We need a small hobby servo to sell online under our own name: the little position motor that moves a rudder on a model plane or a joint on a school robot. Plan for two million a year. People will swap it for one they already have, so it must drop into the usual tray: a 23.5 x 13 mm cut-out with a nick for the lead, two 2 mm screws 28 mm apart, and the shaft 5.3 mm off the middle, toward the lead. Keep it within 18 mm below the tray, 16 mm above it without an arm, and 36 mm over the ears. The arms people own fit a 4.8 mm shaft with 20 teeth. The lead, 200 mm or more, plugs onto three 0.64 mm square pins at 2.54 mm pitch.

It should weigh 9 g without lead, arms and loose screws. On 4.8 V I want 0.177 N·m at stall for 3.1 W, about 600 degrees a second unloaded, 180 degrees of travel, and 0.4 kg held steadily on a rod 15 mm from the shaft. Supplies go up to 6 V, and the command is the usual 0.5 to 2.4 ms pulse every 20 ms. Damp air yes, rain no. Pack arms for one rod, for a pair and for a cross, to take 0.9 mm wire.

It ships in a bag in a padded envelope, so it has to survive a 1 m drop. Customers will jam the arm and then send the thing back. Ten seconds of that shouldn't kill it, and our returns desk must be able to spot stripped gears without opening it. The maker is a plastics moulder with a hand assembly line. Their toolmaker holds small bores within 0.01 mm and positions within 0.03 mm, no finer, and nobody on the line has time to adjust anything.

**Design reasoning**

Heights are from the servo's underside. The tray face is at 16.0 mm.

**What the shaft has to give**

1. **Two load cases.** Holding 0.4 kg at 15 mm takes 0.4 × 9.81 × 15 = 59 N·mm, so I rate the output at 60 N·mm. A jam gives 177 N·mm, which is 12.3 N on a rod at 14.4 mm.

2. **Motor.** 3.1 W at 4.8 V is 0.65 A. A brushed 8 x 10 x 12 mm motor gives 1 mN·m at stall and 26,000 rpm. It is 10 mm wide in a case 10.2 mm wide inside. A 12 mm can with two 1.05 mm walls would need 14.1 mm, and the cut-out is 13.

**261 to 1 in a case 20.8 mm long inside**

3. **Four spur meshes.** 26,000 rpm down to 100 rpm asks for about 260.

| Mesh | Teeth | Module | Wheel diameter | Wheel face |
|---|---|---|---|---|
| 1 | 9 / 47 | 0.2 | 9.64 mm | 0.9 mm |
| 2 | 10 / 38 | 0.25 | 9.8 mm | 1.0 mm |
| 3 | 8 / 32 | 0.3 | 9.9 mm | 2.0 mm |
| 4 | 7 / 23 | 0.4 | 9.64 mm | 3.5 mm |

   The ratio is 261. At an estimated 68% efficiency, 1 × 261 × 0.68 = 177 N·mm. Three meshes would need 6.4 to 1 each: a 45-tooth last wheel, and module 0.21 to stay under 9.9 mm. Root stress would then nearly double, to about 125 MPa. Even 2 mm more face leaves about 80.

4. **Two gear axes.** A shaft for every gear would put 5.6 + 3 × 6 = 23.6 mm between motor and output, which is longer than the room. Meshes 2, 3 and 4 all work out at 6.0 mm centres, so the train passes back and forth between the output axis and one steel pin, 1.2 x 12 mm. The motor stands 5.6 mm beyond the pin.

5. **Gear materials.** The first two gears and the motor pinion are nylon (PA6), as acetal won't fill their thin pinions. The third and output gears are acetal. The second gear turns on the output's stem, so nylon runs on acetal there. Nylon swells: in a room at 50% humidity, 0.8% closes the 6.0 mm centres of mesh 2 by 0.048 mm, within the 0.06 mm of tip clearance. In damp air, at 80%, it is about 1.3%, and 0.078 mm is too much. Brass would relieve the last mesh, but about 0.8 g of plastic gears would become nearly 5 g.

**Holding a plastic shaft straight**

6. **A bearing inside the wheel.** At stall the last mesh pushes with 177 / 4.6 / cos 20° = 41 N, at 22.5 mm. With a bearing only above the wheel, from 24.5 mm, the 1.4 mm stem would take 11 N at the post below it, and bend with about 150 MPa. So the top cover's sleeve reaches down to 21.75 mm, into a groove of the wheel and past the middle of its teeth. I estimate 25 MPa in the stem at stall, and 61 with a rod pulling in the worst direction. Both are to be tested.

7. **Angle sensor on the stem.** A 220° potentiometer sits straight under the output, keyed by a flat. On the pin's gear it would have to turn 180 × 23/7 = 591°.

8. **Stops.** A nib on the output gear meets lugs in the cover at 95° each way. It spans three tooth pitches of the wheel that never mesh. The contact is 1.42 x 0.9 mm at 4.1 mm radius: 177 / 4.1 / 1.28 = 34 MPa.

**A case that keeps three axes in line**

9. **Three pieces, split at 5.6 and 16.0 mm.** Two long halves would cut every shaft bore at the joint, and 0.03 mm can't be held across it. Here one moulded deck places motor, pin and stem. The top cover carries the sleeve and the ears, so the horn's load goes straight to the tray.

10. **Clear ABS.** Walls are about 1 mm thick, with 0.6° draft. All four gears show above the labels. Labels up to 17.1 mm would hide the first gear's wheel, so they end at 15.5 mm, 0.7 mm below it because they are stuck on by hand.

11. **Two screws, two pegs.** 1 x 20 mm screws run through opposite corners and reach 5.2 mm into the top cover. Pegs fill the other corners. The upper ones have 0.02 mm of play at most, because they line the sleeve up with the post.

12. **Drops.** Six crush ribs grip the motor, 0.04 mm tight. The board is soldered to the motor and the potentiometer, 0.3 mm above ledges in the bottom cover. The case screws therefore can't bend it, and the ledges catch it if the motor slips. Horns ship unfitted, so nothing levers on the shaft.

**Moulding two million**

- All case pieces, gears and horns are injection moulded. Gear tools need precision inserts: the play is 0.04 mm on pin and stem, and 0.06 mm in the sleeve.
- The output gear is one shot of acetal: spline, wheel and stem. It is gated on the nib, away from working teeth.
- The pin is cut from wire, hardened and ground. Labels are die-cut PET foil. The board is 0.8 mm FR4, etched and reflowed.
- Bought: motor, potentiometer, plug with crimped sockets, and all screws.
- The horns are nylon with a socket 0.03 mm tight on the spline. There are one-, two- and four-armed ones, with 1.0 mm holes.

**Lead and controller**

- Three 28 AWG cores, each 1.1 mm thick, leave through a notch 0.9 mm high. The squeeze keeps a pull off the solder.
- The controller compares pulse and wiper voltage, and drives the motor through a bridge. On 6 V it allows no more torque than on 4.8 V. It eases a blocked output to a third after a second.

**Assembly**

1. Press the pinion on the motor shaft. Its blind bore sets the height.
2. From below, press the motor into the middle case and snap in the potentiometer, on a D-shaped mandrel that sets mid-travel.
3. Lay on the programmed board with its lead, and solder. The case is the jig.
4. From above: pin, first, second and third gear, then the output gear at mid-travel. Grease the teeth, pin and stem.
5. Fit the top cover, lay the lead in its notch, fit the bottom cover and drive two screws.
6. Stick on the labels and bag the servo with its horns and screws.

For service, two screws free the top cover, and the gears lift out. The labels lap the lower seam and must come off before the bottom cover does.

**Check against the brief**

- Cut-out, 23.5 x 13 mm: met. 22.9 x 12.3 mm, 12.5 over the labels.
- Screws 28 mm apart, shaft offset 5.3 mm: met, with 2.2 mm holes for the 2 mm screws.
- Heights and ears: met. 16.0 mm of 18 below, 13.9 of 16 above, 32.3 of 36 over the ears.
- Shaft and plug: met. 4.8 mm with 20 teeth, and three contacts for 0.64 mm pins at 2.54 mm.
- Lead, 200 mm or more: met, about 240 mm.
- 9 g: to be weighed. Motor and potentiometer take 4.0 g, and my estimate for the whole is 9 with nothing spare.
- 0.177 N·m: to be tested, as it rests on the 68%. Power is 4.8 × 0.65 = 3.1 W: met.
- Speed: to be tested. 26,000 rpm gives 598°/s, less what friction in the train takes.
- Travel and pulse range: 180° is met between the stops. The control program is still to be tried on a board, also for its torque limit on 6 V.
- 0.4 kg at 15 mm: not shown. It takes 59 N·mm, and the third of the stall torque that the controller leaves a blocked output is 177 / 3 = 59, on the estimated 68%. That limit must be set from measured torque, and motor heating is to be tested. The nearest hole is at 14.4 mm. The cross horn's outermost hole, at 16.4 mm, takes only 0.37 kg.
- Arms for 0.9 mm wire: met, with 1.0 mm holes.
- Damp air: missed on paper by the two all-nylon meshes. Swelling asks for 2 × 0.078 × tan 20° = 0.057 mm of backlash and they have 0.04, which leaves only the bearings' play for the rest and for axes that are 0.03 mm out. Before release their teeth must be thinner and the gaps deeper, by an amount to be worked out and then tested; this costs some root strength, but hardly any lash at the arm. The motor pinion has only 0.22 mm of nylon between its gaps and the shaft, which limits how deep they can go. The model doesn't have the thinner teeth and deeper gaps yet. Nothing is sealed, and the windows for the potentiometer's hooks stay open for 0.5 mm above the labels, so board and potentiometer need the test too.
- 1 m drop: to be tested.
- Ten seconds jammed: to be tested. The last mesh sees about 67 MPa at stall, around acetal's yield, and there is no clutch. Only the controller protects it, and not from a hand forcing the arm. Before release its teeth must be wider: 2 mm more fits under the 16 mm limit and gives 67 × 3.5 / 5.5 = 43 MPa, but adds weight that must be saved elsewhere. The model doesn't have this yet.
- Stripped gears spotted from outside: to be tested. All four gears are in sight, as the lowest wheel starts at 16.2 mm and the labels end at 15.5, but their teeth are very small, and the first gear's wheel has the smallest.
- Two million a year, no adjusting: to be tested. The bearing play is finer than ordinary mouldings scatter, so every cavity must hold its inserts' accuracy. The upper pegs have less play than the 0.03 mm their places may be out, so that fit must be worked out, as must the number of cavities and hands.

About 2° of lash at the arm, by estimate, stays open: you have yet to say if it will do, and a closer last mesh would take off 0.4° at most, as most of it is play in the bearings. The thin stem winds up about 1° for each N·mm of wiper drag, which the controller can't see. Without power nothing holds the load, which needs your answer too.

design.py (build123d, millimetres) builds the pieces and their assembly, and ends with product, the parts list, where each made piece names the folder of its shop programs. Its other words: bodies: what moves as one, the first standing still; joins: how the copies of a body hold; joints: a tree, each at 0 in the pose drawn; couples: gears, screws, belts and cables; cables: drawn only; order: each copy with the way it comes from, and how far; show: about six seconds of the product at work; beside: lies by the product; yearly: how many are made in a year; spec: the ratings, loads, sizes and flows of such a product; drives: what moves each axis; tools: tool points with their payload.

FILE: design.py
"""Micro servo, 9 g: a brushed motor turns the splined output through four spur meshes (261 to 1)
and a potentiometer on the output's stem tells the board the angle."""

from math import acos, atan2, cos, degrees, hypot, pi, radians, sin, tan

from build123d import *


UP = (Align.CENTER, Align.CENTER, Align.MIN)
ALONG = (Align.MIN, Align.CENTER, Align.CENTER)
DRAFT = 0.6

# Case, with heights from its bottom face
LENGTH, WIDTH, WALL, CORNER_R, EDGE_R = 22.9, 12.3, 1.05, 0.5, 0.25
LOWER_SEAM, DECK, SHOULDER, TURRET_TOP, SHAFT_TIP = 5.6, 16.0, 22.6, 26.7, 29.9
TURRET_R, LOBE_R, LOBE_ROOM_R, LOBE_BLEND_R = 6.05, 3.1, 2.05, 0.4
EAR_SPAN, EAR_T, EAR_RIM, EAR_COLLAR_D = 32.3, 2.4, 1.1, 4.2
MOUNT_PITCH, MOUNT_HOLE_D, MOUNT_SLOT = 28.0, 2.2, 1.2
EJECTOR_D, EJECTOR_H, EAR_EJECTOR_PITCH, ROOF_EJECTOR_X, ROOF_EJECTOR_PITCH = 2.0, 0.06, 7.2, 8.0, 5.4
DIMPLE_D, DIMPLE_H, DIMPLE_R = 1.2, 0.1, 4.0
CORNER_INSET, CORNER_POST_R, LOWER_POST_R = 1.5, 1.5, 1.65
RECESS_R, RECESS_H = 3.3, 1.2
CASE_SCREW_D, CASE_SCREW_L, CASE_HOLE_D, CASE_HOLE_MOUTH, PILOT_D = 1.0, 20.0, 1.1, 1.3, 0.8
PEG_PLAY, PEG_H, PILOT_END_PLAY = 0.12, 1.0, 0.55  # pegs in the two corners without screws
LEAD_IN, WIDE_LEAD_IN, FIT_PLAY = 0.15, 0.3, 0.02
LABEL_L, LABEL_H, LABEL_T, LABEL_R, LABEL_Z = 17.4, 11.4, 0.1, 0.5, 9.8  # they end below the first gear, to keep it in sight
FRONT_LABEL_X = 1.1

# Gear train, from the motor to the output: module, teeth of the pinion, teeth of the wheel
MESH_1, MESH_2, MESH_3, MESH_4 = (0.2, 9, 47), (0.25, 10, 38), (0.3, 8, 32), (0.4, 7, 23)
# In modules: the pinion's tooth on its pitch circle, its addendum, the wheel's, and the backlash, which leaves nylon room to swell
TOOTH_FORM = {MESH_1: (1.95, 1.4, 0.6, 0.2), MESH_2: (1.85, 1.35, 0.6, 0.16), MESH_3: (1.95, 1.4, 0.5, 0.1), MESH_4: (1.8, 1.25, 0.55, 0.08)}
PINION_FILLET, WHEEL_ROOT_ROUND = 0.25, 0.6  # in modules
TIP_CLEARANCE = {MESH_1: 0.06, MESH_2: 0.06, MESH_3: 0.04, MESH_4: 0.04}  # more where both gears are nylon
PRESSURE_ANGLE = 20
FLANK_POINTS = (0, 0.1, 0.3, 0.6, 1)  # shares of a flank's height, closer where the involute bends most
# Teeth this fine need tool inserts that hold the three shafts' places within 0.03, and bores and journals within 0.01
# Contact ratios are 1.39, 1.41, 1.30 and 1.16; with all bearing play taken up 1.13, 1.18, 1.09 and 1.09; another 0.03 apart, still 1.0 or more
OUTPUT_X = -5.3
PIN_X = OUTPUT_X + MESH_4[0] * (MESH_4[1] + MESH_4[2]) / 2
MOTOR_X = PIN_X + MESH_1[0] * (MESH_1[1] + MESH_1[2]) / 2
GEAR_1_Z, GEAR_2_Z, GEAR_3_Z, OUTPUT_Z = 16.2, 17.3, 18.5, 20.75  # undersides
FACE_1, FACE_2, FACE_3, FACE_4 = 0.9, 1.0, 2.0, 3.5  # the slow wheels are as wide as the case allows
GEAR_3_TOP, END_PLAY, RUNNING_GAP = 24.3, 0.2, 0.25
PIN_PLAY, STEM_PLAY, JOURNAL_PLAY = 0.04, 0.04, 0.06  # on the diameter
PINION_Z, PINION_H, PINION_HUB_D, PINION_HUB_H, PINION_GRIP = 15.35, 2.5, 3.0, 0.7, 0.01
PINION_BORE_DEPTH = 1.8  # blind, so that the shaft's end sets the pinion's height
PIN_D, PIN_L, PIN_Z, PIN_GRIP = 1.2, 12.0, 13.8, 0.012
PIN_BOSS_D, PIN_BOSS_Z, PIN_END_PLAY = 3.1, 12.7, 0.1
POST_FOOT_D, POST_FOOT_H = 5.6, 0.1
POST_D, POST_RELIEF_R = 3.4, 4.95  # thick enough to fill, and relieved for gear 1
SPIGOT_H, SPIGOT_PLAY = 0.4, 0.2  # the post enters gear 2, and holds it in line until the stem comes
POST_TOP = GEAR_2_Z + SPIGOT_H
POST_MOUTH_ANGLE = 30  # a long mouth leads the stem in, and doesn't kink it under load

# Output shaft
SPLINE_D, SPLINE_ROOT_D, SPLINE_TEETH, SPLINE_H, SPLINE_CHAMFER = 4.8, 4.4, 20, 3.0, 0.3
HORN_PILOT_D, HORN_PILOT_DEPTH = 1.6, 6.4
STEM_D, STEM_FLAT, STEM_END, STEM_ROOT_R = 1.4, 0.35, 12.2, 0.2
# The cover's sleeve reaches down into a groove of the wheel, past the middle of its teeth: it bears their force and the horn's
SLEEVE_D, GROOVE_D, WEB_T = 6.6, 6.8, 0.8
TRAVEL, OVERTRAVEL = 180, 5
NIB_ANGLE, LUG_ANGLE = 3 * 360 / MESH_4[2], 20
WHEEL_TOP, ROOF = OUTPUT_Z + FACE_4, TURRET_TOP - WALL
WHEEL_TIP_R = MESH_4[0] * (MESH_4[2] / 2 + TOOTH_FORM[MESH_4][2])

# Motor, type M10
MOTOR_D, MOTOR_FLATS, MOTOR_L, CAP_H, CAN_T = 10.0, 8.0, 11.0, 1.3, 0.6
MOTOR_SHAFT_D, BUSH_D, BUSH_H, REAR_BOSS_D, REAR_BOSS_H = 1.0, 4.0, 0.3, 3.4, 0.8
KNURL_D, KNURL_RIBS, KNURL_L = 1.06, 8, 0.5  # it lies in the pinion's hub, clear of the teeth
ARMATURE_D, ARMATURE_L, AIR_GAP, COMMUTATOR_D = 6.2, 5.0, 0.2, 1.6
TAB_W, TAB_T, TAB_L, TAB_Y = 1.0, 0.2, 1.5, 3.5
MOTOR_Z = DECK - WALL - MOTOR_L
POCKET_PLAY, RIB_D, RIB_Z, RIB_PITCH, RIB_GRIP = 0.05, 1.0, 8.0, 3.6, 0.04  # a side; six crush ribs hold the can

# Potentiometer
POT_D, POT_H, POT_FLAT, POT_BASE_T = 9.5, 3.2, 4.3, 0.7
POT_ROTOR_D, POT_HUB_D = 6.4, 3.0
HOOK_W, HOOK_T, HOOK_Y, BARB, BARB_Z, HOOK_TOP = 3.0, 0.4, 4.95, 0.4, 14.9, 15.9
WINDOW_W, WINDOW_Y, WINDOW_SILL = HOOK_W + 2 * FIT_PLAY, 3.9, 14.8
LEG_X, LEG_PITCH, LEG_W, LEG_TIP_W, LEG_T, LEG_TIP_L, LEG_END = 0.2, 2.5, 1.5, 0.6, 0.3, 3.0, 2.1
POT_Z = DECK - WALL - POT_H

# Board, parts downward
BOARD_X0, BOARD_X1, BOARD_W, BOARD_T = -8.8, 10.0, 9.6, 0.8
BOARD_CUT_LEAD, BOARD_CUT_MOTOR, BOARD_HOLE_D = 1.3, 2.2, 3.6
BOARD_GAP = 0.3  # it hangs on the motor, clear of the bottom cover's ledges, so that the screws never bend it
LEDGE_Z = MOTOR_Z - BOARD_T - BOARD_GAP
LEG_HOLE_D, TAB_SLOT, WIRE_HOLE_D, WIRE_PAD_X, WIRE_PAD_PITCH = 0.9, (1.4, 0.6), 0.7, -7.5, 1.7

# Lead and plug: three ways at 2.54 mm for header pins 0.64 mm square
CORE_D, NOTCH_W, NOTCH_H = 1.1, 3.5, 0.9
PLUG_PITCH, PLUG_L, PLUG_W, PLUG_T, PLUG_GRIP_L, PLUG_STEP, PLUG_KEY = 2.54, 14.5, 8.0, 2.8, 4.6, 0.1, 0.5
WAY, MOUTH, MOUTH_L, HEADER_PIN = 1.7, 1.0, 0.9, 0.64
LATCH_ROOT, LATCH_L, LATCH_W, LATCH_WINDOW_L, CATCH_L, CATCH_H = 5.4, 3.6, 1.1, 5.2, 0.8, 0.6
LATCH_RELIEF, PIP_D, PIP_H, PIP_X = 0.15, 1.2, 0.15, 1.8
CRIMP_X, CRIMP_L, STRAND_CRIMP_D = 3.5, 2.0, 0.9

# Horns
HORN_HUB_D, HORN_H, ARM_T, SOCKET_DEPTH, SOCKET_GRIP = 6.9, 4.0, 1.5, 2.2, 0.03
HORN_HOLE_D, HORN_SEAT_D, HORN_SEAT_DEPTH, HUB_EDGE_R = 2.4, 4.7, 0.9, 0.3
LINK_HOLE_D, LINK_FIRST, LINK_PITCH, ARM_TIP_W = 1.0, 4.4, 2.0, 3.8
SINGLE_ARMS = [(0, 6, 5.4)]  # direction, holes, width at the hub
DOUBLE_ARMS = [(0, 6, 5.6), (180, 6, 5.6)]
CROSS_ARMS = [(0, 7, 6.8), (180, 6, 6.8), (90, 2, ARM_TIP_W), (270, 2, ARM_TIP_W)]
HORN_REACH = LINK_FIRST + (SINGLE_ARMS[0][1] - 1) * LINK_PITCH

# Loose screws: shank, length, pitch, point's length, tip, head, height of its rim
MOUNT_SCREW = (2.0, 8.0, 0.8, 2.0, 0.2, 4.7, 0.5)
HORN_SCREW = (2.0, 5.0, 0.6, 0.7, 1.2, 3.4, 0.8)

SCREW_X, SCREW_Y = LENGTH / 2 - CORNER_INSET, WIDTH / 2 - CORNER_INSET
SCREWS = [(SCREW_X, -SCREW_Y), (-SCREW_X, SCREW_Y)]
PEGS = [(SCREW_X, SCREW_Y), (-SCREW_X, -SCREW_Y)]


def level(z):
    return Plane.XY.offset(z)


def case_outline(inset=0.0):
    with BuildSketch() as outline:
        RectangleRounded(LENGTH - 2 * inset, WIDTH - 2 * inset, CORNER_R)
    return outline.sketch


def case_room(post_r, wall=WALL):
    """The inside of the case, between its four corner posts."""
    with BuildSketch() as inside:
        Rectangle(LENGTH - 2 * wall, WIDTH - 2 * wall)
        with Locations(*SCREWS, *PEGS):
            Circle(post_r, mode=Mode.SUBTRACT)
    return inside.sketch


def less_corners(outline, r):
    """An outline without a round about each corner of the case."""
    with BuildSketch() as rest:
        add(outline)
        with GridLocations(LENGTH, WIDTH, 2, 2):
            Circle(r, mode=Mode.SUBTRACT)
    return rest.sketch


def turret_outline(turret_r, lobe_r):
    with BuildSketch() as outline:
        with Locations((OUTPUT_X, 0)):
            Circle(turret_r)
        with Locations((PIN_X, 0)):
            Circle(lobe_r)
        fillet(outline.vertices().filter_by(lambda v: abs(v.Y) > 1), LOBE_BLEND_R)
    return outline.sketch


def ear_pockets():
    """Each ear is hollow underneath, between its rim and the collar round its hole."""
    pocket_l = (EAR_SPAN - LENGTH) / 2 - EAR_RIM
    with BuildSketch() as pockets:
        with GridLocations(LENGTH + pocket_l, 0, 2, 1):
            Rectangle(pocket_l, WIDTH - 2 * EAR_RIM)
        with GridLocations(MOUNT_PITCH, 0, 2, 1):
            Circle(EAR_COLLAR_D / 2, mode=Mode.SUBTRACT)
        Rectangle(EAR_SPAN, MOUNT_SLOT + EAR_RIM, mode=Mode.SUBTRACT)
    return pockets.sketch


def motor_outline(more=0.0):
    with BuildSketch() as outline:
        Circle(MOTOR_D / 2 + more)
        Rectangle(MOTOR_FLATS + 2 * more, 2 * MOTOR_D, mode=Mode.INTERSECT)
    return outline.sketch


def motor_side_groove(at, width):
    # Beside the motor a corner's hole opens into its pocket, as a wall there would be too thin
    with BuildSketch() as groove:
        with Locations(Location(at, degrees(atan2(-at[1], MOTOR_X - at[0])))):
            Rectangle(width, width, align=(Align.MIN, Align.CENTER))
            Circle(width / 2)
    return groove.sketch


def room(outline, z, depth):
    """A drafted hollow that opens at the level z, with its far edges rounded; a negative depth runs downward."""
    with BuildPart() as hollow:
        extrude(level(z) * outline, depth, taper=DRAFT)
        fillet(hollow.edges().group_by(Axis.Z)[-1 if depth > 0 else 0], EDGE_R)
    return hollow.part


def polar(r, angle):
    return r * cos(angle), r * sin(angle)


def sector(inner_r, outer_r, middle, angle):
    """A slice of a ring about the origin, in degrees."""
    inner, outer = ([polar(r, radians(middle + k * angle / 2)) for k in (-1, 0, 1)] for r in (inner_r, outer_r))
    with BuildSketch() as piece:
        with BuildLine():
            ThreePointArc(*inner)
            ThreePointArc(*outer)
            Line(inner[0], outer[0])
            Line(inner[2], outer[2])
        make_face()
    return piece.sketch


def involute_teeth(module, teeth, thickness, addendum, mate_addendum, clearance, root_round, first):
    """Spur teeth; the first one points that many degrees from +X. Each gap's floor is an arc that rises by root_round at the flanks."""
    alpha = radians(PRESSURE_ANGLE)
    pitch_r = module * teeth / 2
    base_r = pitch_r * cos(alpha)
    tip_r, root_r = pitch_r + module * addendum, pitch_r - module * mate_addendum - clearance
    round_r = root_r + module * root_round
    foot_r = max(base_r, round_r)

    def half(r):
        roll = acos(min(base_r / r, 1))
        return thickness / teeth + tan(alpha) - alpha - tan(roll) + roll

    flank = [foot_r + share * (tip_r - foot_r) for share in FLANK_POINTS]
    step = 2 * pi / teeth
    with BuildSketch() as outline:
        with BuildLine():
            for k in range(teeth):
                a = radians(first) + k * step
                for side in (-1, 1):
                    Spline(*(polar(r, a + side * half(r)) for r in flank))
                    if foot_r > round_r:
                        Line(polar(round_r, a + side * half(foot_r)), polar(foot_r, a + side * half(foot_r)))
                ThreePointArc(*(polar(tip_r, a + side * half(tip_r)) for side in (-1, 0, 1)))
                ThreePointArc(polar(round_r, a + half(foot_r)), polar(root_r, a + step / 2), polar(round_r, a + step - half(foot_r)))
        make_face()
    return outline.sketch


def wheel_teeth(mesh, toward):
    """One tooth points toward the pinion."""
    tooth, pinion_addendum, addendum, backlash = TOOTH_FORM[mesh]
    return involute_teeth(mesh[0], mesh[2], pi - tooth - backlash, addendum, pinion_addendum, TIP_CLEARANCE[mesh], WHEEL_ROOT_ROUND, toward)


def pinion_teeth(mesh, toward):
    """One gap points toward the wheel. Its floor follows the root circle, clear of the corners of the wheel's broad tips."""
    teeth = involute_teeth(mesh[0], mesh[1], *TOOTH_FORM[mesh][:3], TIP_CLEARANCE[mesh], 0, toward + 180 / mesh[1])
    with BuildSketch() as outline:
        add(teeth)
        fillet(outline.vertices().group_by(lambda v: hypot(v.X, v.Y))[0], mesh[0] * PINION_FILLET)
    return outline.sketch


def spline_outline(play=0.0):
    """The 20-tooth serration of micro servo shafts and horns."""
    step = 2 * pi / SPLINE_TEETH
    tooth = [(SPLINE_ROOT_D, -0.42), (SPLINE_D - FIT_PLAY, -0.1), (SPLINE_D - FIT_PLAY, 0.1), (SPLINE_ROOT_D, 0.42)]
    with BuildSketch() as outline:
        Polygon(*(polar((d + play) / 2, (k + share) * step) for k in range(SPLINE_TEETH) for d, share in tooth), align=None)
    return outline.sketch


def stem_key(play=0.0):
    with BuildSketch() as key:
        Circle((STEM_D + play) / 2)
        with Locations(((STEM_D + play) / 2 - STEM_FLAT, 0)):
            Rectangle(STEM_D, 2 * STEM_D, align=(Align.MIN, Align.CENTER), mode=Mode.SUBTRACT)
    return key.sketch


def pegs(z, d):
    """Two locating pegs that stand on the level z."""
    with BuildPart() as both:
        with Locations(*[(x, y, z) for x, y in PEGS]):
            Cylinder(d / 2, PEG_H, align=UP)
        chamfer(both.edges().group_by(Axis.Z)[-1], LEAD_IN)
    return both.part


def motor_ribs():
    """Two round ribs on each flat of the can and one on each round side, with a lead-in below."""
    out = RIB_D / 2 - RIB_GRIP
    with BuildPart() as ribs:
        with Locations((MOTOR_X, 0, RIB_Z)):
            with GridLocations(MOTOR_FLATS + 2 * out, RIB_PITCH, 2, 2):
                Cylinder(RIB_D / 2, DECK - WALL - RIB_Z, align=UP)
            with GridLocations(0, MOTOR_D + 2 * out, 1, 2):
                Cylinder(RIB_D / 2, DECK - WALL - RIB_Z, align=UP)
        chamfer(ribs.edges().group_by(Axis.Z)[0], WIDE_LEAD_IN)
    return ribs.part


def make_bottom_cover():
    with BuildPart() as cover:
        extrude(level(LOWER_SEAM) * case_outline(), -LOWER_SEAM, taper=DRAFT)
        fillet(cover.edges().group_by(Axis.Z)[0], EDGE_R)
        # The room, with a ledge over each corner's recess
        depth = LOWER_SEAM - LEDGE_Z
        extrude(level(LOWER_SEAM) * case_room(CORNER_POST_R), -depth, taper=DRAFT, mode=Mode.SUBTRACT)
        extrude(level(LOWER_SEAM) * Pos(MOTOR_X, 0) * motor_outline(WIDTH / 2 - WALL - MOTOR_D / 2), -depth, taper=DRAFT, mode=Mode.SUBTRACT)
        extrude(level(LOWER_SEAM) * motor_side_groove(SCREWS[0], CASE_HOLE_D), -depth, mode=Mode.SUBTRACT)
        well = less_corners(case_outline(WALL + depth * tan(radians(DRAFT))), RECESS_R + WALL)
        add(room(well, LEDGE_Z, WALL - LEDGE_Z), mode=Mode.SUBTRACT)
        # All four corners are scooped out for a screw's head
        with GridLocations(LENGTH, WIDTH, 2, 2):
            Cone(RECESS_R, RECESS_R - RECESS_H * tan(radians(DRAFT)), RECESS_H, align=UP, mode=Mode.SUBTRACT)
        with Locations(*SCREWS):
            Cylinder(CASE_HOLE_D / 2, LOWER_SEAM, align=UP, mode=Mode.SUBTRACT)
        with Locations(*PEGS):
            Cylinder(PILOT_D / 2, LOWER_SEAM - WALL, align=UP, mode=Mode.SUBTRACT)
        add(pegs(LOWER_SEAM, CASE_HOLE_MOUTH - PEG_PLAY))
        # The notch squeezes the ribbon's insulation against the middle case, which keeps a pull off the solder
        with Locations((-LENGTH / 2, 0, LOWER_SEAM - NOTCH_H)):
            Box(3 * WALL, NOTCH_W, NOTCH_H, align=UP, mode=Mode.SUBTRACT)
    return cover.part


def make_middle_case():
    ceiling = DECK - WALL
    depth = ceiling - LOWER_SEAM
    opening = depth * tan(radians(DRAFT))
    with BuildPart() as case:
        extrude(level(LOWER_SEAM) * case_outline(), DECK - LOWER_SEAM, taper=DRAFT)
        # The motor's pocket clears the can, which is pushed in between its ribs; those on the flats take the torque
        extrude(level(LOWER_SEAM) * Pos(MOTOR_X, 0) * motor_outline(opening + POCKET_PLAY), depth, taper=DRAFT, mode=Mode.SUBTRACT)
        add(motor_ribs())
        with BuildSketch(mode=Mode.PRIVATE) as pot_room:
            add(case_room(LOWER_POST_R))
            with Locations((MOTOR_X, 0)):
                add(motor_outline(opening + WALL), mode=Mode.SUBTRACT)
                Rectangle(LENGTH, WIDTH, align=(Align.MIN, Align.CENTER), mode=Mode.SUBTRACT)
        add(room(pot_room.sketch, LOWER_SEAM, depth), mode=Mode.SUBTRACT)
        # The gear pin stands on its seat's floor, and the top cover shuts it in
        with Locations((PIN_X, 0, PIN_BOSS_Z)):
            Cylinder(PIN_BOSS_D / 2, GEAR_1_Z - PIN_BOSS_Z, align=UP)
        with Locations((PIN_X, 0, GEAR_1_Z)):
            CounterSinkHole((PIN_D - PIN_GRIP) / 2, PIN_D / 2 + WIDE_LEAD_IN, GEAR_1_Z - PIN_Z, 90)
        # The hollow post carries gear 2 and guides the output's stem
        for d, height in ((POST_FOOT_D, POST_FOOT_H), (POST_D, POST_TOP - DECK)):
            with BuildSketch(level(DECK)):
                with Locations((OUTPUT_X, 0)):
                    Circle(d / 2)
                with Locations((PIN_X, 0)):
                    Circle(POST_RELIEF_R, mode=Mode.SUBTRACT)
            extrude(amount=height)
        with Locations((OUTPUT_X, 0, POST_TOP)):
            CounterSinkHole((STEM_D + STEM_PLAY) / 2, STEM_D / 2 + LEAD_IN, POST_TOP - ceiling, POST_MOUTH_ANGLE)
        with Locations((MOTOR_X, 0, ceiling)):
            Cylinder(BUSH_D / 2 + FIT_PLAY, WALL, align=UP, mode=Mode.SUBTRACT)
        # The windows catch the potentiometer's hooks, and keep it from turning
        with Locations((OUTPUT_X, 0, WINDOW_SILL)), GridLocations(0, WINDOW_Y + WIDTH / 2, 1, 2):
            Box(WINDOW_W, WIDTH / 2 - WINDOW_Y, DECK - WINDOW_SILL, align=UP, mode=Mode.SUBTRACT)
        # A tapered hole in each corner; those of the screws pass through the deck
        with Locations(*[(x, y, LOWER_SEAM) for x, y in SCREWS + PEGS if x < 0]):
            Cone(CASE_HOLE_MOUTH / 2, CASE_HOLE_MOUTH / 2 - opening, depth, align=UP, mode=Mode.SUBTRACT)
        for at in (SCREWS[0], PEGS[0]):
            extrude(level(LOWER_SEAM) * motor_side_groove(at, CASE_HOLE_MOUTH), depth, taper=DRAFT, mode=Mode.SUBTRACT)
        with Locations(*[(x, y, ceiling) for x, y in SCREWS]):
            Cylinder((CASE_HOLE_D - FIT_PLAY) / 2, WALL, align=UP, mode=Mode.SUBTRACT)
        # These pegs fit closely, as they line the cover's sleeve up with the post
        add(pegs(DECK, CASE_HOLE_D - FIT_PLAY))
    return case.part


def make_top_cover():
    ceiling, sleeve_end = SHOULDER - WALL, OUTPUT_Z + WEB_T + END_PLAY
    with BuildPart() as ears:
        with BuildSketch(level(DECK)):
            RectangleRounded(EAR_SPAN, WIDTH, CORNER_R)
        extrude(amount=EAR_T, taper=DRAFT)
    with BuildPart() as box:
        extrude(level(DECK) * case_outline(), SHOULDER - DECK, taper=DRAFT)
        fillet(box.edges().group_by(Axis.Z)[-1], EDGE_R)
    with BuildPart() as turret:
        extrude(level(ceiling) * turret_outline(TURRET_R, LOBE_R), TURRET_TOP - ceiling, taper=DRAFT)
        fillet(turret.edges().group_by(Axis.Z)[-1], EDGE_R)
    with BuildPart() as cover:
        add([ears.part, box.part, turret.part])
        add(room(case_room(CORNER_POST_R), DECK, ceiling - DECK), mode=Mode.SUBTRACT)
        add(room(turret_outline(TURRET_R - WALL, LOBE_ROOM_R), ceiling - 2 * EDGE_R, ROOF - ceiling + 2 * EDGE_R), mode=Mode.SUBTRACT)
        # Ears, with slotted holes for the mounting screws
        extrude(level(DECK) * ear_pockets(), EAR_T - WALL, mode=Mode.SUBTRACT)
        with Locations((0, 0, DECK)):
            with GridLocations(MOUNT_PITCH, 0, 2, 1):
                Cylinder(MOUNT_HOLE_D / 2, EAR_T, align=UP, mode=Mode.SUBTRACT)
            with GridLocations((MOUNT_PITCH + EAR_SPAN) / 2, 0, 2, 1):
                Box((EAR_SPAN - MOUNT_PITCH) / 2, MOUNT_SLOT, EAR_T, align=UP, mode=Mode.SUBTRACT)
        with Locations((0, 0, DECK + EAR_T - LEAD_IN)), GridLocations(MOUNT_PITCH, 0, 2, 1):
            Cone(MOUNT_HOLE_D / 2, MOUNT_HOLE_D / 2 + LEAD_IN, LEAD_IN, align=UP, mode=Mode.SUBTRACT)
        # Marks of the ejector pins
        with Locations((0, 0, DECK + EAR_T - WALL - EJECTOR_H)), GridLocations((LENGTH + EAR_SPAN) / 2 - EAR_RIM, EAR_EJECTOR_PITCH, 2, 2):
            Cylinder(EJECTOR_D / 2, EJECTOR_H, align=UP)
        with Locations((ROOF_EJECTOR_X, 0, ceiling - EJECTOR_H)), GridLocations(0, ROOF_EJECTOR_PITCH, 1, 2):
            Cylinder(EJECTOR_D / 2, EJECTOR_H, align=UP)
        with Locations((OUTPUT_X + DIMPLE_R, 0, TURRET_TOP - DIMPLE_H)):
            Cylinder(DIMPLE_D / 2, DIMPLE_H, align=UP, mode=Mode.SUBTRACT)
        # The output's bearing, and the two lugs that stop its nib
        with Locations((OUTPUT_X, 0, sleeve_end)):
            Cone(SLEEVE_D / 2, SLEEVE_D / 2 + (ROOF - sleeve_end) * tan(radians(DRAFT)), ROOF - sleeve_end, align=UP)
        lug = 180 - TRAVEL / 2 - OVERTRAVEL - NIB_ANGLE / 2 - LUG_ANGLE / 2
        for side in (-1, 1):
            extrude(level(ROOF) * Pos(OUTPUT_X, 0) * sector(SPLINE_D / 2, TURRET_R - WALL / 2, side * lug, LUG_ANGLE), WHEEL_TOP + RUNNING_GAP - ROOF, dir=(0, 0, 1))
        with Locations(Location((OUTPUT_X, 0, sleeve_end), (180, 0, 0))):
            CounterSinkHole((SPLINE_D + JOURNAL_PLAY) / 2, SPLINE_D / 2 + LEAD_IN, TURRET_TOP - sleeve_end, 90)
        # Socket of the gear pin
        socket = GEAR_3_TOP + END_PLAY
        with BuildSketch(level(socket)):
            with Locations((PIN_X, 0)):
                Circle((LOBE_R + LOBE_ROOM_R) / 2)
            with Locations((OUTPUT_X, 0)):
                Circle(PIN_X - OUTPUT_X - PIN_BOSS_D / 2, mode=Mode.SUBTRACT)
        extrude(amount=ROOF - socket)
        with Locations(Location((PIN_X, 0, socket), (180, 0, 0))):
            CounterSinkHole((PIN_D + FIT_PLAY) / 2, PIN_D / 2 + LEAD_IN, PIN_Z + PIN_L + PIN_END_PLAY - socket, 90)
        # Pilot holes of the screws, and the pegs' holes
        depth = RECESS_H + CASE_SCREW_L + PILOT_END_PLAY - DECK
        narrowing = depth * tan(radians(DRAFT))
        for corners, r in ((SCREWS, (PILOT_D + narrowing) / 2), (PEGS, CASE_HOLE_D / 2)):
            with Locations(*[(x, y, DECK) for x, y in corners]):
                Cone(r, r - narrowing, depth, align=UP, mode=Mode.SUBTRACT)
                Cone(r + LEAD_IN, r - LEAD_IN, 2 * LEAD_IN, align=UP, mode=Mode.SUBTRACT)
    return cover.part


def compound_gear(wheel, face, pinion, height, bore, recess_h=0.0, mouth=LEAD_IN):
    """A wheel with its pinion above it; a recess in the underside goes over the case's post."""
    with BuildPart() as gear:
        extrude(wheel, face)
        extrude(level(face) * pinion, height - face)
        if recess_h:
            Cylinder((POST_D + SPIGOT_PLAY) / 2, recess_h, align=UP, mode=Mode.SUBTRACT)
            chamfer(gear.faces().sort_by(Axis.Z)[0].inner_wires()[0].edges(), LEAD_IN)
        with Locations((0, 0, height), Location((0, 0, recess_h), (180, 0, 0))):
            CounterSinkHole(bore / 2, bore / 2 + mouth, height - recess_h, 90)
    return gear.part


def make_first_gear():
    return compound_gear(wheel_teeth(MESH_1, 0), FACE_1, pinion_teeth(MESH_2, 180), GEAR_3_Z - GEAR_1_Z, PIN_D + PIN_PLAY)


def make_second_gear():
    return compound_gear(wheel_teeth(MESH_2, 0), FACE_2, pinion_teeth(MESH_3, 0), OUTPUT_Z - GEAR_2_Z, STEM_D + STEM_PLAY, SPIGOT_H, STEM_ROOT_R)


def make_third_gear():
    return compound_gear(wheel_teeth(MESH_3, 180), FACE_3, pinion_teeth(MESH_4, 180), GEAR_3_TOP - GEAR_3_Z, PIN_D + PIN_PLAY)


def make_output_gear():
    """Spline, wheel and stem are one moulding."""
    tip, spline_foot = SHAFT_TIP - OUTPUT_Z, SHAFT_TIP - SPLINE_H - OUTPUT_Z
    key_top = DECK - WALL - OUTPUT_Z
    with BuildPart() as spline:
        extrude(level(spline_foot) * spline_outline(), SPLINE_H)
        with BuildPart(mode=Mode.INTERSECT) as blank:
            Cylinder(SPLINE_D / 2, tip, align=UP)
            chamfer(blank.edges().sort_by(Axis.Z)[-1], SPLINE_CHAMFER)
    with BuildPart() as gear:
        extrude(wheel_teeth(MESH_4, 0), FACE_4)
        extrude(level(FACE_4) * sector(SPLINE_D / 2, WHEEL_TIP_R, 180, NIB_ANGLE), ROOF - RUNNING_GAP - WHEEL_TOP, dir=(0, 0, 1))
        with Locations((0, 0, WEB_T)):
            Cylinder(GROOVE_D / 2, tip, align=UP, mode=Mode.SUBTRACT)
        Cylinder(SPLINE_D / 2, spline_foot, align=UP)
        add(spline.part)
        # The stem carries gear 2, and its flat turns the potentiometer
        with Locations((0, 0, key_top)):
            Cylinder(STEM_D / 2, -key_top, align=UP)
        fillet(gear.faces().filter_by_position(Axis.Z, 0, 0)[0].inner_wires()[0].edges(), STEM_ROOT_R)
        extrude(level(key_top) * stem_key(), STEM_END - OUTPUT_Z - key_top)
        chamfer(gear.edges().group_by(Axis.Z)[0], WIDE_LEAD_IN)
        with Locations((0, 0, tip)):
            CounterSinkHole(HORN_PILOT_D / 2, HORN_PILOT_D / 2 + LEAD_IN, HORN_PILOT_DEPTH, 90)
    return gear.part


def make_motor_pinion():
    with BuildPart() as pinion:
        Cylinder(PINION_HUB_D / 2, PINION_HUB_H, align=UP)
        extrude(pinion_teeth(MESH_1, 180), PINION_H)
        with Locations(Rot(180, 0, 0)):
            CounterSinkHole((MOTOR_SHAFT_D - PINION_GRIP) / 2, KNURL_D / 2 + FIT_PLAY, PINION_BORE_DEPTH, 90)
    return pinion.part


def make_gear_pin():
    with BuildPart() as pin:
        Cylinder(PIN_D / 2, PIN_L, align=UP)
        chamfer(pin.edges().filter_by(GeomType.CIRCLE), LEAD_IN)
    return pin.part


def make_motor_can():
    """The steel can with its magnets and front bush."""
    with BuildPart() as can:
        extrude(level(CAP_H) * motor_outline(), MOTOR_L - CAP_H)
        fillet(can.edges().group_by(Axis.Z)[-1], 0.4)
        with Locations((0, 0, MOTOR_L)):
            Cylinder(BUSH_D / 2, BUSH_H, align=UP)
        Cylinder(ARMATURE_D / 2 + AIR_GAP, MOTOR_L - CAN_T, align=UP, mode=Mode.SUBTRACT)
        Cylinder(MOTOR_SHAFT_D / 2 + FIT_PLAY, MOTOR_L + BUSH_H, align=UP, mode=Mode.SUBTRACT)
    return can.part


def make_motor_end_cap():
    with BuildPart() as cap:
        extrude(motor_outline(), CAP_H)
        with Locations((0, 0, -REAR_BOSS_H)):
            Cylinder(REAR_BOSS_D / 2, REAR_BOSS_H, align=UP)
        Cylinder(MOTOR_SHAFT_D / 2 + FIT_PLAY, CAP_H, align=UP, mode=Mode.SUBTRACT)
        with GridLocations(0, 2 * TAB_Y, 1, 2):
            Box(TAB_W, TAB_T, CAP_H, align=UP, mode=Mode.SUBTRACT)
    return cap.part


def make_motor_terminal():
    with BuildPart() as tab:
        with Locations((0, 0, -TAB_L)):
            Box(TAB_W, TAB_T, TAB_L + CAP_H - 0.2, align=UP)
        chamfer(tab.edges().filter_by(Axis.Y).group_by(Axis.Z)[0], 0.25)
    return tab.part


def make_motor_rotor():
    """Shaft with a short knurl, commutator and three wound poles."""
    stack, tip = (MOTOR_L - ARMATURE_L + CAP_H) / 2, PINION_Z + PINION_BORE_DEPTH - MOTOR_Z
    with BuildPart() as rotor:
        Cylinder(MOTOR_SHAFT_D / 2, tip, align=UP)
        chamfer(rotor.edges().filter_by(GeomType.CIRCLE), 0.1)
        with BuildSketch(level(PINION_Z - MOTOR_Z + (PINION_HUB_H - KNURL_L) / 2)), PolarLocations(KNURL_D / 2 - 0.1, KNURL_RIBS):
            RegularPolygon(0.1, 4)
        extrude(amount=KNURL_L)
        with Locations((0, 0, CAP_H + 0.05)):
            Cylinder(COMMUTATOR_D / 2, MOTOR_L - CAN_T - CAP_H - 0.1, align=UP)
        with BuildSketch(level(stack)):
            Circle(ARMATURE_D / 2)
            with PolarLocations(ARMATURE_D / 2, 3, 60):
                Rectangle(ARMATURE_D / 2, 0.8, mode=Mode.SUBTRACT)
        extrude(amount=ARMATURE_L)
        with Locations((0, 0, stack + ARMATURE_L / 2)), PolarLocations(1.6, 3):
            Box(1.6, 2.2, ARMATURE_L + 2)
    return rotor.part


def make_potentiometer():
    sill, top = BARB_Z - POT_Z, HOOK_TOP - POT_Z
    inner = HOOK_Y - HOOK_T
    with BuildPart() as body:
        Cylinder(POT_D / 2, POT_H, align=UP)
        chamfer(body.edges().sort_by(Axis.Z)[-1], EDGE_R)
        with Locations((POT_FLAT, 0, 0)):
            Box(POT_D, POT_D, POT_H, align=(Align.MIN, Align.CENTER, Align.MIN), mode=Mode.SUBTRACT)
        # The tail that carries the legs
        Box(LEG_X - OUTPUT_X + 0.6, 2 * LEG_PITCH + LEG_W + 0.6, POT_BASE_T, align=(Align.MIN, Align.CENTER, Align.MIN))
        # Two springy hooks, with room behind them
        with Locations((0, 0, POT_BASE_T)), GridLocations(0, WINDOW_Y + WIDTH / 2, 1, 2):
            Box(HOOK_W + 0.8, WIDTH / 2 - WINDOW_Y, POT_H, align=UP, mode=Mode.SUBTRACT)
        with BuildSketch(Plane.YZ):
            Polygon((inner, 0), (HOOK_Y, 0), (HOOK_Y, sill), (HOOK_Y + BARB, sill), (HOOK_Y + BARB, sill + 0.2), (HOOK_Y - 0.1, top), (inner, top), align=None)
            mirror(about=Plane.YZ)
        extrude(amount=HOOK_W / 2, both=True)
        chamfer(body.edges().group_by(Axis.Z)[-1].filter_by(Axis.Y), LEAD_IN)
        Cylinder(POT_HUB_D / 2 + 0.05, POT_H, align=UP, mode=Mode.SUBTRACT)
        with Locations((0, 0, POT_BASE_T)):
            Cylinder(POT_ROTOR_D / 2 + 0.1, POT_H - 2 * POT_BASE_T, align=UP, mode=Mode.SUBTRACT)
    return body.part


def make_potentiometer_rotor():
    """Its springy D-shaped hole takes the stem without lash."""
    with BuildPart() as rotor:
        Cylinder(POT_HUB_D / 2, POT_H - 0.1, align=UP)
        with Locations((0, 0, POT_BASE_T + 0.05)):
            Cylinder(POT_ROTOR_D / 2, POT_H - 2 * POT_BASE_T - 0.1, align=UP)
        extrude(stem_key(), POT_H, mode=Mode.SUBTRACT)
        chamfer(rotor.faces().sort_by(Axis.Z)[-1].inner_wires()[0].edges(), WIDE_LEAD_IN)
    return rotor.part


def make_potentiometer_leg():
    length = POT_Z - LEG_END
    with BuildPart() as leg:
        with BuildSketch(Plane.YZ):
            Polygon((0, 0), (LEG_TIP_W / 2, 0), (LEG_TIP_W / 2, LEG_TIP_L), (LEG_W / 2, LEG_TIP_L + 1), (LEG_W / 2, length), (0, length), align=None)
            mirror(about=Plane.YZ)
        extrude(amount=LEG_T / 2, both=True)
    return leg.part


def board_corners():
    y = BOARD_W / 2
    half = [(BOARD_X0, y - BOARD_CUT_LEAD), (BOARD_X0 + BOARD_CUT_LEAD, y), (BOARD_X1 - BOARD_CUT_MOTOR, y), (BOARD_X1, y - BOARD_CUT_MOTOR)]
    return [(x, -y) for x, y in half] + half[::-1]


def make_control_board():
    with BuildPart() as board:
        with BuildSketch():
            Polygon(*board_corners(), align=None)
            with Locations((MOTOR_X, 0)):
                Circle(BOARD_HOLE_D / 2, mode=Mode.SUBTRACT)
                with GridLocations(0, 2 * TAB_Y, 1, 2):
                    SlotOverall(*TAB_SLOT, mode=Mode.SUBTRACT)
            with Locations((LEG_X, 0)), GridLocations(0, LEG_PITCH, 1, 3):
                Circle(LEG_HOLE_D / 2, mode=Mode.SUBTRACT)
            with Locations((WIRE_PAD_X, 0)), GridLocations(0, WIRE_PAD_PITCH, 1, 3):
                Circle(WIRE_HOLE_D / 2, mode=Mode.SUBTRACT)
        extrude(amount=BOARD_T)
    return board.part


def make_label():
    with BuildPart() as label:
        with BuildSketch():
            RectangleRounded(LABEL_L, LABEL_H, LABEL_R)
        extrude(amount=LABEL_T)
    return label.part


def cross_recess(top, span, depth):
    """The room of a cross recess in a head whose crown lies at top."""
    with BuildPart() as recess:
        with Locations((0, 0, top - depth)):
            Cone(0.2 * span, span / 2, depth, align=UP)
        with BuildSketch():
            Rectangle(span, 0.22 * span)
            Rectangle(0.22 * span, span)
            Rectangle(0.42 * span, 0.42 * span, rotation=45)
        extrude(amount=top, mode=Mode.INTERSECT)
    return recess.part


def make_case_screw():
    d, length = CASE_SCREW_D, CASE_SCREW_L
    with BuildPart() as screw:
        with BuildSketch(Plane.XZ):
            Polygon((0, -length), (0.1 * d, -length), (d / 2, 0.8 * d - length), (d / 2, 0), (0.95 * d, 0), (0.95 * d, 0.48 * d), (0.65 * d, 0.83 * d), (0, 0.83 * d), align=None)
        revolve(axis=Axis.Z)
        add(cross_recess(0.83 * d, 1.2 * d, 0.55 * d), mode=Mode.SUBTRACT)
    return screw.part


def tapping_screw(d, length, pitch, point, tip_d, head_d, rim):
    """A cross-recessed screw with a coarse thread for plastics."""
    crown, depth = 1.4, 0.27
    with BuildPart() as groove:
        turn = Edge.make_helix(pitch, pitch, d / 2)
        with BuildSketch(Plane.XZ):
            Polygon((d / 2 - depth, -0.2 * pitch), (d / 2 + 0.05, -0.46 * pitch), (d / 2 + 0.05, 0.46 * pitch), (d / 2 - depth, 0.2 * pitch), align=None)
        sweep(path=turn, is_frenet=True)
    with BuildPart() as screw:
        with BuildSketch(Plane.XZ):
            with BuildLine():
                Polyline((0, crown), (0, -length), (tip_d / 2, -length), (d / 2, point - length), (d / 2, 0), (head_d / 2, 0), (head_d / 2, rim))
                RadiusArc((head_d / 2, rim), (0, crown), -((head_d / 2) ** 2 + (crown - rim) ** 2) / (2 * (crown - rim)))
            make_face()
        revolve(axis=Axis.Z)
        for k in range(int((length - 0.5) / pitch)):
            add(Pos(0, 0, -(k + 1.6) * pitch) * groove.part, mode=Mode.SUBTRACT)
        add(cross_recess(crown, 2.2, 1.1), mode=Mode.SUBTRACT)
    return screw.part


def make_mounting_screw():
    return tapping_screw(*MOUNT_SCREW)


def make_horn_screw():
    return tapping_screw(*HORN_SCREW)


def arm_length(holes):
    return LINK_FIRST + (holes - 1) * LINK_PITCH + ARM_TIP_W / 2


def horn(arms):
    """It lies on its arms, with the splined socket upward; the socket is a push fit, without lash."""
    with BuildPart() as part:
        with BuildSketch():
            for direction, holes, root_w in arms:
                last = arm_length(holes) - ARM_TIP_W / 2
                with BuildSketch(mode=Mode.PRIVATE) as arm:
                    with BuildLine():
                        Polyline((last, ARM_TIP_W / 2), (0, root_w / 2), (0, -root_w / 2), (last, -ARM_TIP_W / 2))
                        ThreePointArc((last, -ARM_TIP_W / 2), (arm_length(holes), 0), (last, ARM_TIP_W / 2))
                    make_face()
                add(arm.sketch, rotation=direction)
        extrude(amount=ARM_T)
        Cone(HORN_HUB_D / 2, HORN_HUB_D / 2 - HORN_H * tan(radians(DRAFT)), HORN_H, align=UP)
        fillet(part.edges().group_by(Axis.Z)[-1], HUB_EDGE_R)
        extrude(level(HORN_H) * spline_outline(-SOCKET_GRIP), -SOCKET_DEPTH, mode=Mode.SUBTRACT)
        with Locations((0, 0, HORN_H - SPLINE_CHAMFER)):
            Cone(SPLINE_ROOT_D / 2 - 0.05, SPLINE_D / 2 + 0.1, SPLINE_CHAMFER, align=UP, mode=Mode.SUBTRACT)
        Cylinder(HORN_SEAT_D / 2, HORN_SEAT_DEPTH, align=UP, mode=Mode.SUBTRACT)
        Cylinder(HORN_HOLE_D / 2, HORN_H, align=UP, mode=Mode.SUBTRACT)
        with Locations(*[polar(LINK_FIRST + k * LINK_PITCH, radians(direction)) for direction, holes, _ in arms for k in range(holes)]):
            Cylinder(LINK_HOLE_D / 2, ARM_T, align=UP, mode=Mode.SUBTRACT)
    return part.part


def make_single_horn():
    return horn(SINGLE_ARMS)


def make_double_horn():
    return horn(DOUBLE_ARMS)


def make_cross_horn():
    return horn(CROSS_ARMS)


def make_plug_housing():
    """The wires enter at x = 0; the latches lie in the underside."""
    with BuildPart() as plug:
        Box(PLUG_L, PLUG_W - 2 * PLUG_STEP, PLUG_T - 2 * PLUG_STEP, align=ALONG)
        chamfer(plug.edges().filter_by(Axis.X).group_by(Axis.Z)[-1], PLUG_KEY)
        Box(PLUG_GRIP_L, PLUG_W, PLUG_T, align=ALONG)
        # Two pips on the grip, and a shallow step across the latches
        with Locations((PIP_X, 0, PLUG_T / 2)), GridLocations(0, 2 * PLUG_PITCH, 1, 2):
            Cone(PIP_D / 2, PIP_D / 4, PIP_H, align=UP)
        with Locations((LATCH_ROOT, 0, PLUG_STEP - PLUG_T / 2)):
            Box(LATCH_WINDOW_L, PLUG_W, 2 * LATCH_RELIEF, align=ALONG, mode=Mode.SUBTRACT)
        with GridLocations(0, PLUG_PITCH, 1, 3):
            Box(PLUG_L - MOUTH_L, WAY, WAY, align=ALONG, mode=Mode.SUBTRACT)
            Box(PLUG_L, MOUTH, MOUTH, align=ALONG, mode=Mode.SUBTRACT)
        with BuildSketch(Plane.YZ.offset(PLUG_L)), GridLocations(PLUG_PITCH, 0, 3, 1):
            Rectangle(MOUTH + 0.5, MOUTH + 0.5)
        extrude(amount=-0.3, taper=40, mode=Mode.SUBTRACT)
        with BuildSketch(), Locations((LATCH_ROOT, 0)), GridLocations(0, PLUG_PITCH, 1, 3):
            Rectangle(LATCH_WINDOW_L, WAY, align=ALONG[:2])
            Rectangle(LATCH_L, LATCH_W, align=ALONG[:2], mode=Mode.SUBTRACT)
        extrude(amount=-PLUG_T, mode=Mode.SUBTRACT)
        # Each latch catches behind its contact's box
        with Locations((LATCH_ROOT + LATCH_L - CATCH_L, 0, -WAY / 2)), GridLocations(0, PLUG_PITCH, 1, 3):
            Box(CATCH_L, LATCH_W, CATCH_H, align=ALONG)
    return plug.part


def make_socket_contact():
    box, start = WAY - 0.1, LATCH_ROOT + LATCH_L
    with BuildPart() as contact:
        with Locations((start, 0, 0)):
            Box(PLUG_L - MOUTH_L - start, box, box, align=ALONG)
        with Locations((start + 0.4, 0, 0)):
            Box(PLUG_L, HEADER_PIN, HEADER_PIN, align=ALONG, mode=Mode.SUBTRACT)
        # Crimps on the strands and on the insulation
        with BuildSketch(Plane.YZ.offset(start)):
            Circle(STRAND_CRIMP_D / 2)
        extrude(amount=CRIMP_X - start)
        with BuildSketch(Plane.YZ.offset(CRIMP_X)):
            Circle(box / 2)
        extrude(amount=-CRIMP_L)
        with BuildSketch(Plane.YZ.offset(CRIMP_X - CRIMP_L / 4)):
            Circle(CORE_D / 2)
        extrude(amount=-CRIMP_L, mode=Mode.SUBTRACT)
    return contact.part


def lying(screw, x, y, heading):
    d, length, _, point, _, head_d, _ = screw
    tilt = atan2((head_d - d) / 2, length - point)
    return Pos(x, y, head_d / 2 * cos(tilt)) * Rot(0, 0, heading) * Rot(0, degrees(tilt) - 90, 0)


PLUG_TURN = Rot(0, 0, -65) * Rot(0, 13, 0) * Rot(43, 0, 0)
PLUG_FOOT = (PLUG_TURN * Pos(PLUG_L, PLUG_STEP - PLUG_W / 2, PLUG_STEP - PLUG_T / 2)).position
PLUG_PLACE = Pos(31.1, 13.6, -PLUG_FOOT.Z) * PLUG_TURN

# The ribbon's middle core: x, y, z and the ribbon's twist
RIBBON = [
    (-16, 1, 5.5, 25), (-17.8, 3.8, 8.6, 75), (-16.1, 8, 13.6, 120), (-10.1, 10.5, 20.6, 130), (-2, 10.5, 25.7, 120), (4.8, 9, 27.4, 115),
    (11.6, 5.5, 25.6, 110), (16.9, 0, 21, 100), (18.1, -6, 14.3, 85), (17.3, -12.2, 8.5, 85), (12.5, -17, 5, 90), (5, -19.4, 2.1, 90),
    (-3.2, -17.7, 1.7, 90), (-12.3, -11.4, 1.7, 90), (-21.6, -2.8, 2, 90), (-28, 5, 3, 90), (-28.2, 17, 5, 85), (-22, 28.4, 7.5, 90),
    (-11, 38.1, 9, 95), (3.2, 44.2, 9.5, 115), (15.4, 40.6, 10.5, 155), (25.2, 33.7, 11, 190), (29.4, 24.7, 10.5, 214),
]

def core_path(side):
    """One core from its pad to its contact; side is 1 for the signal, 0 for the supply and -1 for ground."""
    exit_z = LOWER_SEAM - NOTCH_H / 2
    start = [
        ((WIRE_PAD_X, -side * WIRE_PAD_PITCH, MOTOR_Z), (-1, 0, 1)),
        ((WALL - LENGTH / 2, -side * CORE_D, exit_z), (-1, 0, 0)),
        ((-LENGTH / 2 - 1, -side * CORE_D, exit_z), (-1, 0, 0)),
    ]
    way = (PLUG_TURN * Pos(1, 0, 0)).position
    end = [((PLUG_PLACE * Pos(x, -side * PLUG_PITCH, 0)).position, way) for x in (-1, CRIMP_X - CRIMP_L / 4)]
    line = [Vector(-LENGTH / 2 - 1, 0, exit_z), *(Vector(row[:3]) for row in RIBBON), PLUG_PLACE.position]
    loop = []
    for before, here, after, row in zip(line, line[1:], line[2:], RIBBON):
        along = ((after - here).normalized() + (here - before).normalized()).normalized()
        across = Vector(0, 0, 1).cross(along).normalized().rotate(Axis((0, 0, 0), along), row[3])
        spread = 1.5 if row is RIBBON[-1] else 1
        loop.append((here + across * side * CORE_D * spread, along))
    return [["case", list(point), list(direction)] for point, direction in start + loop + end]


if __name__ == "__main__":
    case_screw, mounting_screw, label = make_case_screw(), make_mounting_screw(), make_label()
    terminal, leg, contact = make_motor_terminal(), make_potentiometer_leg(), make_socket_contact()
    assembly = Compound(children=[
        Location() * make_middle_case(),  # Middle case-1
        Location() * make_top_cover(),  # Top cover-1
        Location() * make_bottom_cover(),  # Bottom cover-1
        *[Location((x, y, RECESS_H), (180, 0, 0)) * case_screw for x, y in SCREWS],  # Case screw
        Location((FRONT_LABEL_X, -WIDTH / 2, LABEL_Z), (90, 0, 0)) * label,  # Label-1
        Location((0, WIDTH / 2, LABEL_Z), (-90, 0, 0)) * label,  # Label-2
        Location((PIN_X, 0, PIN_Z)) * make_gear_pin(),  # Gear pin-1
        Location((PIN_X, 0, GEAR_1_Z)) * make_first_gear(),  # First gear-1
        Location((OUTPUT_X, 0, GEAR_2_Z)) * make_second_gear(),  # Second gear-1
        Location((PIN_X, 0, GEAR_3_Z)) * make_third_gear(),  # Third gear-1
        Location((OUTPUT_X, 0, OUTPUT_Z)) * make_output_gear(),  # Output gear-1
        Location((MOTOR_X, 0, PINION_Z)) * make_motor_pinion(),  # Motor pinion-1
        Location((MOTOR_X, 0, MOTOR_Z)) * make_motor_can(),  # Motor can-1
        Location((MOTOR_X, 0, MOTOR_Z)) * make_motor_end_cap(),  # Motor end cap-1
        Location((MOTOR_X, 0, MOTOR_Z)) * make_motor_rotor(),  # Motor rotor-1
        *[Location((MOTOR_X, y, MOTOR_Z)) * terminal for y in (-TAB_Y, TAB_Y)],  # Motor terminal
        Location((OUTPUT_X, 0, POT_Z)) * make_potentiometer(),  # Potentiometer-1
        Location((OUTPUT_X, 0, POT_Z)) * make_potentiometer_rotor(),  # Potentiometer rotor-1
        *[Location((LEG_X, k * LEG_PITCH, LEG_END)) * leg for k in (-1, 0, 1)],  # Potentiometer leg
        Location((0, 0, MOTOR_Z), (180, 0, 0)) * make_control_board(),  # Control board-1
        PLUG_PLACE * make_plug_housing(),  # Plug housing-1
        *[PLUG_PLACE * Location((0, k * PLUG_PITCH, 0)) * contact for k in (-1, 0, 1)],  # Socket contact
        Location((-34.7, -11, 0), (0, 0, 194)) * make_single_horn(),  # Single horn-1
        Location((-19, -30.3, 0), (0, 0, 35)) * make_double_horn(),  # Double horn-1
        Pos(-31.2, -28.1, HORN_H) * Rot(0, 0, 32) * Rot(180, 0, 0) * make_cross_horn(),  # Cross horn-1
        lying(MOUNT_SCREW, -30.8, 2.6, 218) * mounting_screw,  # Mounting screw-1
        lying(MOUNT_SCREW, -24.7, -40.4, 218) * mounting_screw,  # Mounting screw-2
        lying(HORN_SCREW, -21.9, -6.2, 258) * make_horn_screw(),  # Horn screw-1
    ])

CASE_PLASTIC = {"material": "ABS", "finish": "#0014dc clear plastic"}
MOTOR = "brushed DC motor M10, 8 x 10 x 12, 4.8 V, 26000 rpm, 0.65 A and 1 mN m at stall, knurled 1 mm shaft"
POT = "carbon potentiometer 5 kohm 0.05 W, 220 degrees, hollow shaft, snap-in"
PLUG = "JR servo plug with crimped sockets, 3 ways at 2.54 mm, 3 A"
MOTOR_PARTS = ["Motor can-1", "Motor end cap-1", "Motor rotor-1", "Motor terminal-1", "Motor terminal-2"]
POT_PARTS = ["Potentiometer-1", "Potentiometer rotor-1", "Potentiometer leg-1", "Potentiometer leg-2", "Potentiometer leg-3"]
PLUG_PARTS = ["Plug housing-1", "Socket contact-1", "Socket contact-2", "Socket contact-3"]
ACCESSORIES = ["Single horn-1", "Double horn-1", "Cross horn-1", "Mounting screw-1", "Mounting screw-2", "Horn screw-1"]
ABOVE, BELOW = [0, 0, 1], [0, 0, -1]


def shaft(name, x, z):
    return {"name": name, "type": "hinge", "on": "case", "moves": name, "at": [x, 0, z], "axis": ABOVE}


def meshing(follows, drive, mesh, between):
    return {"follows": follows, "drive": drive, "ratio": -mesh[2] / mesh[1], "between": between}


product = {
    "name": "Micro servo, 9 g",
    "yearly": 2000000,
    "pieces": {
        "Middle case": {"folder": "middle_case", **CASE_PLASTIC},
        "Top cover": {"folder": "top_cover", **CASE_PLASTIC},
        "Bottom cover": {"folder": "bottom_cover", **CASE_PLASTIC},
        "Case screw": {"bought": "TAPPING 1x20"},
        "Label": {"folder": "label", "material": "PET", "finish": "black plastic"},
        "Gear pin": {"folder": "gear_pin", "material": "stainless steel 420", "finish": "stainless steel"},
        # All gears are greased. Acetal won't fill the fast gears' thin pinions, so they are nylon; gear 2 runs on the output's acetal stem
        "First gear": {"folder": "first_gear", "material": "PA6", "finish": "white plastic"},
        "Second gear": {"folder": "second_gear", "material": "PA6", "finish": "white plastic"},
        "Third gear": {"folder": "third_gear", "material": "acetal (POM)", "finish": "white plastic"},
        "Output gear": {"folder": "output_gear", "material": "acetal (POM)", "finish": "white plastic"},
        "Motor pinion": {"folder": "motor_pinion", "material": "PA6", "finish": "#e6dfc8 plastic"},
        "Motor can": {"bought": MOTOR, "material": "steel", "finish": "zinc steel", "grams": 2.3},
        "Motor end cap": {"bought": MOTOR, "material": "PA6", "finish": "black plastic", "grams": 0.15},
        "Motor rotor": {"bought": MOTOR, "material": "steel", "finish": "copper", "grams": 1.1},
        "Motor terminal": {"bought": MOTOR, "material": "brass C260", "finish": "tin", "grams": 0.004},
        "Potentiometer": {"bought": POT, "material": "PA6", "finish": "#18b070 plastic", "grams": 0.25},
        "Potentiometer rotor": {"bought": POT, "material": "acetal (POM)", "finish": "white plastic", "grams": 0.08},
        "Potentiometer leg": {"bought": POT, "material": "brass C260", "finish": "tin", "grams": 0.03},
        "Control board": {"folder": "control_board", "material": "FR4", "finish": "#0c6a48 plastic"},
        "Plug housing": {"bought": PLUG, "material": "PA6", "finish": "black plastic", "grams": 0.2},
        "Socket contact": {"bought": PLUG, "material": "brass C260", "finish": "tin", "grams": 0.06},
        "Single horn": {"folder": "single_horn", "material": "PA6", "finish": "white plastic"},
        "Double horn": {"folder": "double_horn", "material": "PA6", "finish": "white plastic"},
        "Cross horn": {"folder": "cross_horn", "material": "PA6", "finish": "white plastic"},
        "Mounting screw": {"bought": "washer-head tapping screw PWA 2 x 8, nickel plated", "material": "steel", "finish": "nickel", "grams": 0.24},
        "Horn screw": {"bought": "pan-head tapping screw PB 2 x 5, nickel plated", "material": "steel", "finish": "nickel", "grams": 0.14},
    },
    "bodies": {
        "case": ["Middle case-1"],
        "output": ["Output gear-1", "Potentiometer rotor-1"],
        "third gear": ["Third gear-1"],
        "second gear": ["Second gear-1"],
        "first gear": ["First gear-1"],
        "motor rotor": ["Motor rotor-1", "Motor pinion-1"],
    },
    "joins": [
        ["Gear pin-1", "Middle case-1", "press"],
        ["Motor pinion-1", "Motor rotor-1", "press"],
        ["Motor can-1", "Middle case-1", "press"],
        ["Potentiometer-1", "Middle case-1", "snap"],
        *[[lead, "Control board-1", "solder"] for lead in MOTOR_PARTS[3:] + POT_PARTS[2:]],
        # The self-adhesive labels also lap over the bottom cover
        ["Label-1", "Middle case-1", "glue"],
        ["Label-2", "Middle case-1", "glue"],
    ],
    "joints": [
        {**shaft("output", OUTPUT_X, WHEEL_TOP), "range": [-TRAVEL / 2, TRAVEL / 2]},  # the nib meets the lugs 5 degrees further on
        shaft("third gear", PIN_X, GEAR_3_Z),
        shaft("second gear", OUTPUT_X, GEAR_2_Z),  # it runs on the output's stem, which the case's post guides
        shaft("first gear", PIN_X, GEAR_1_Z),
        shaft("motor rotor", MOTOR_X, DECK - WALL),
    ],
    "couples": [
        meshing("third gear", "output", MESH_4, ["Third gear-1", "Output gear-1"]),
        meshing("second gear", "third gear", MESH_3, ["Second gear-1", "Third gear-1"]),
        meshing("first gear", "second gear", MESH_2, ["First gear-1", "Second gear-1"]),
        meshing("motor rotor", "first gear", MESH_1, ["Motor pinion-1", "First gear-1"]),
    ],
    # 1 mN m x 261 x 68% gives 0.177 N m at stall, and 26000 rpm / 261 gives 600 degrees a second
    # Root stress in the last mesh is 23 MPa at the rated torque and 67 MPa at stall; U1 allows no more on 6 V, and eases a blocked output to a third after a second
    # The stem bends with 12 MPa at the rated torque and 25 MPa at stall; a link's pull on the horn makes these 36 and 61 MPa at worst
    "drives": [{"joint": "output", "by": ["Motor can-1", "Motor rotor-1"], "rated": 0.06, "peak": 0.177, "speed": 600, "brake": False}],
    "tools": [{"on": "Output gear-1", "at": [OUTPUT_X + HORN_REACH, 0, SHAFT_TIP - SOCKET_DEPTH + HORN_H], "payload_kg": 0.4}],
    # Supply: 4.8 to 6 V from the receiver on the red core, back on the brown; 0.65 A at stall (28 AWG cores, 3 A contacts)
    # Logic rail: 4.1 to 5.3 V from the supply through the diode D1, 6 mA for the controller U1 and the potentiometer's track
    # Motor: the bridge Q1 to Q4 (3 A), through its two terminals, soldered in the board
    # Potentiometer: its wiper goes to U1, through three legs soldered in the board
    # Command: pulses of 0.5 to 2.4 ms at 50 Hz and 3.3 or 5 V on the orange core; without pulses both motor terminals rest at the supply. No brake or stop button
    "cables": [
        {"d": CORE_D, "finish": "#ff7a1e plastic", "through": core_path(1)},
        {"d": CORE_D, "finish": "#dc1e1e plastic", "through": core_path(0)},
        {"d": CORE_D, "finish": "#64302c plastic", "through": core_path(-1)},
    ],
    "order": [
        {"put": ["Middle case-1"]},
        {"group": "motor", "steps": [
            {"put": MOTOR_PARTS},
            {"put": ["Motor pinion-1"], "from": ABOVE, "travel": 4},
        ]},
        # The case is the jig: motor and potentiometer are seated against its deck before the board is soldered to them
        {"put": ["@motor"], "from": BELOW, "travel": 15},  # its plus terminal toward +Y
        {"put": POT_PARTS, "from": BELOW, "travel": 12},  # on a D-shaped mandrel, which sets its rotor to mid-travel
        {"put": ["Control board-1"], "from": BELOW, "travel": 5},  # with its program loaded, and the lead on it
        {"put": ["Gear pin-1"], "from": ABOVE, "travel": 7},
        {"put": ["First gear-1"], "from": ABOVE, "travel": 11},
        {"put": ["Second gear-1"], "from": ABOVE, "travel": 10},
        {"put": ["Third gear-1"], "from": ABOVE, "travel": 8},
        {"put": ["Output gear-1"], "from": ABOVE, "travel": 15},  # at mid-travel; teeth, pin and stem are greased
        {"put": ["Top cover-1"], "from": ABOVE, "travel": 15},
        {"put": ["Bottom cover-1"], "from": BELOW, "travel": 7},
        {"put": ["Case screw-1", "Case screw-2"], "from": BELOW, "travel": 23},
        {"put": ["Label-1"], "from": [0, -1, 0], "travel": 5},
        {"put": ["Label-2"], "from": [0, 1, 0], "travel": 5},
        {"put": PLUG_PARTS, "from": ABOVE, "travel": 10},  # it comes on its lead, which is soldered to the board
        *[{"put": [copy], "from": ABOVE, "travel": 10} for copy in ACCESSORIES],
    ],
    "show": [
        {"move": {"output": 90}, "seconds": 1.2},
        {"move": {"output": -90}, "seconds": 2.0},
        {"move": {"output": -30}, "seconds": 0.8},
        {"move": {"output": 45}, "seconds": 1.0},
        {"move": {"output": 0}, "seconds": 1.0},
    ],
    "beside": ACCESSORIES,
    "spec": {"grams": 9, "volts": 4.8, "watts": 3.1, "loads": [{"joint": "output", "newton_metres": 0.177}]},
}
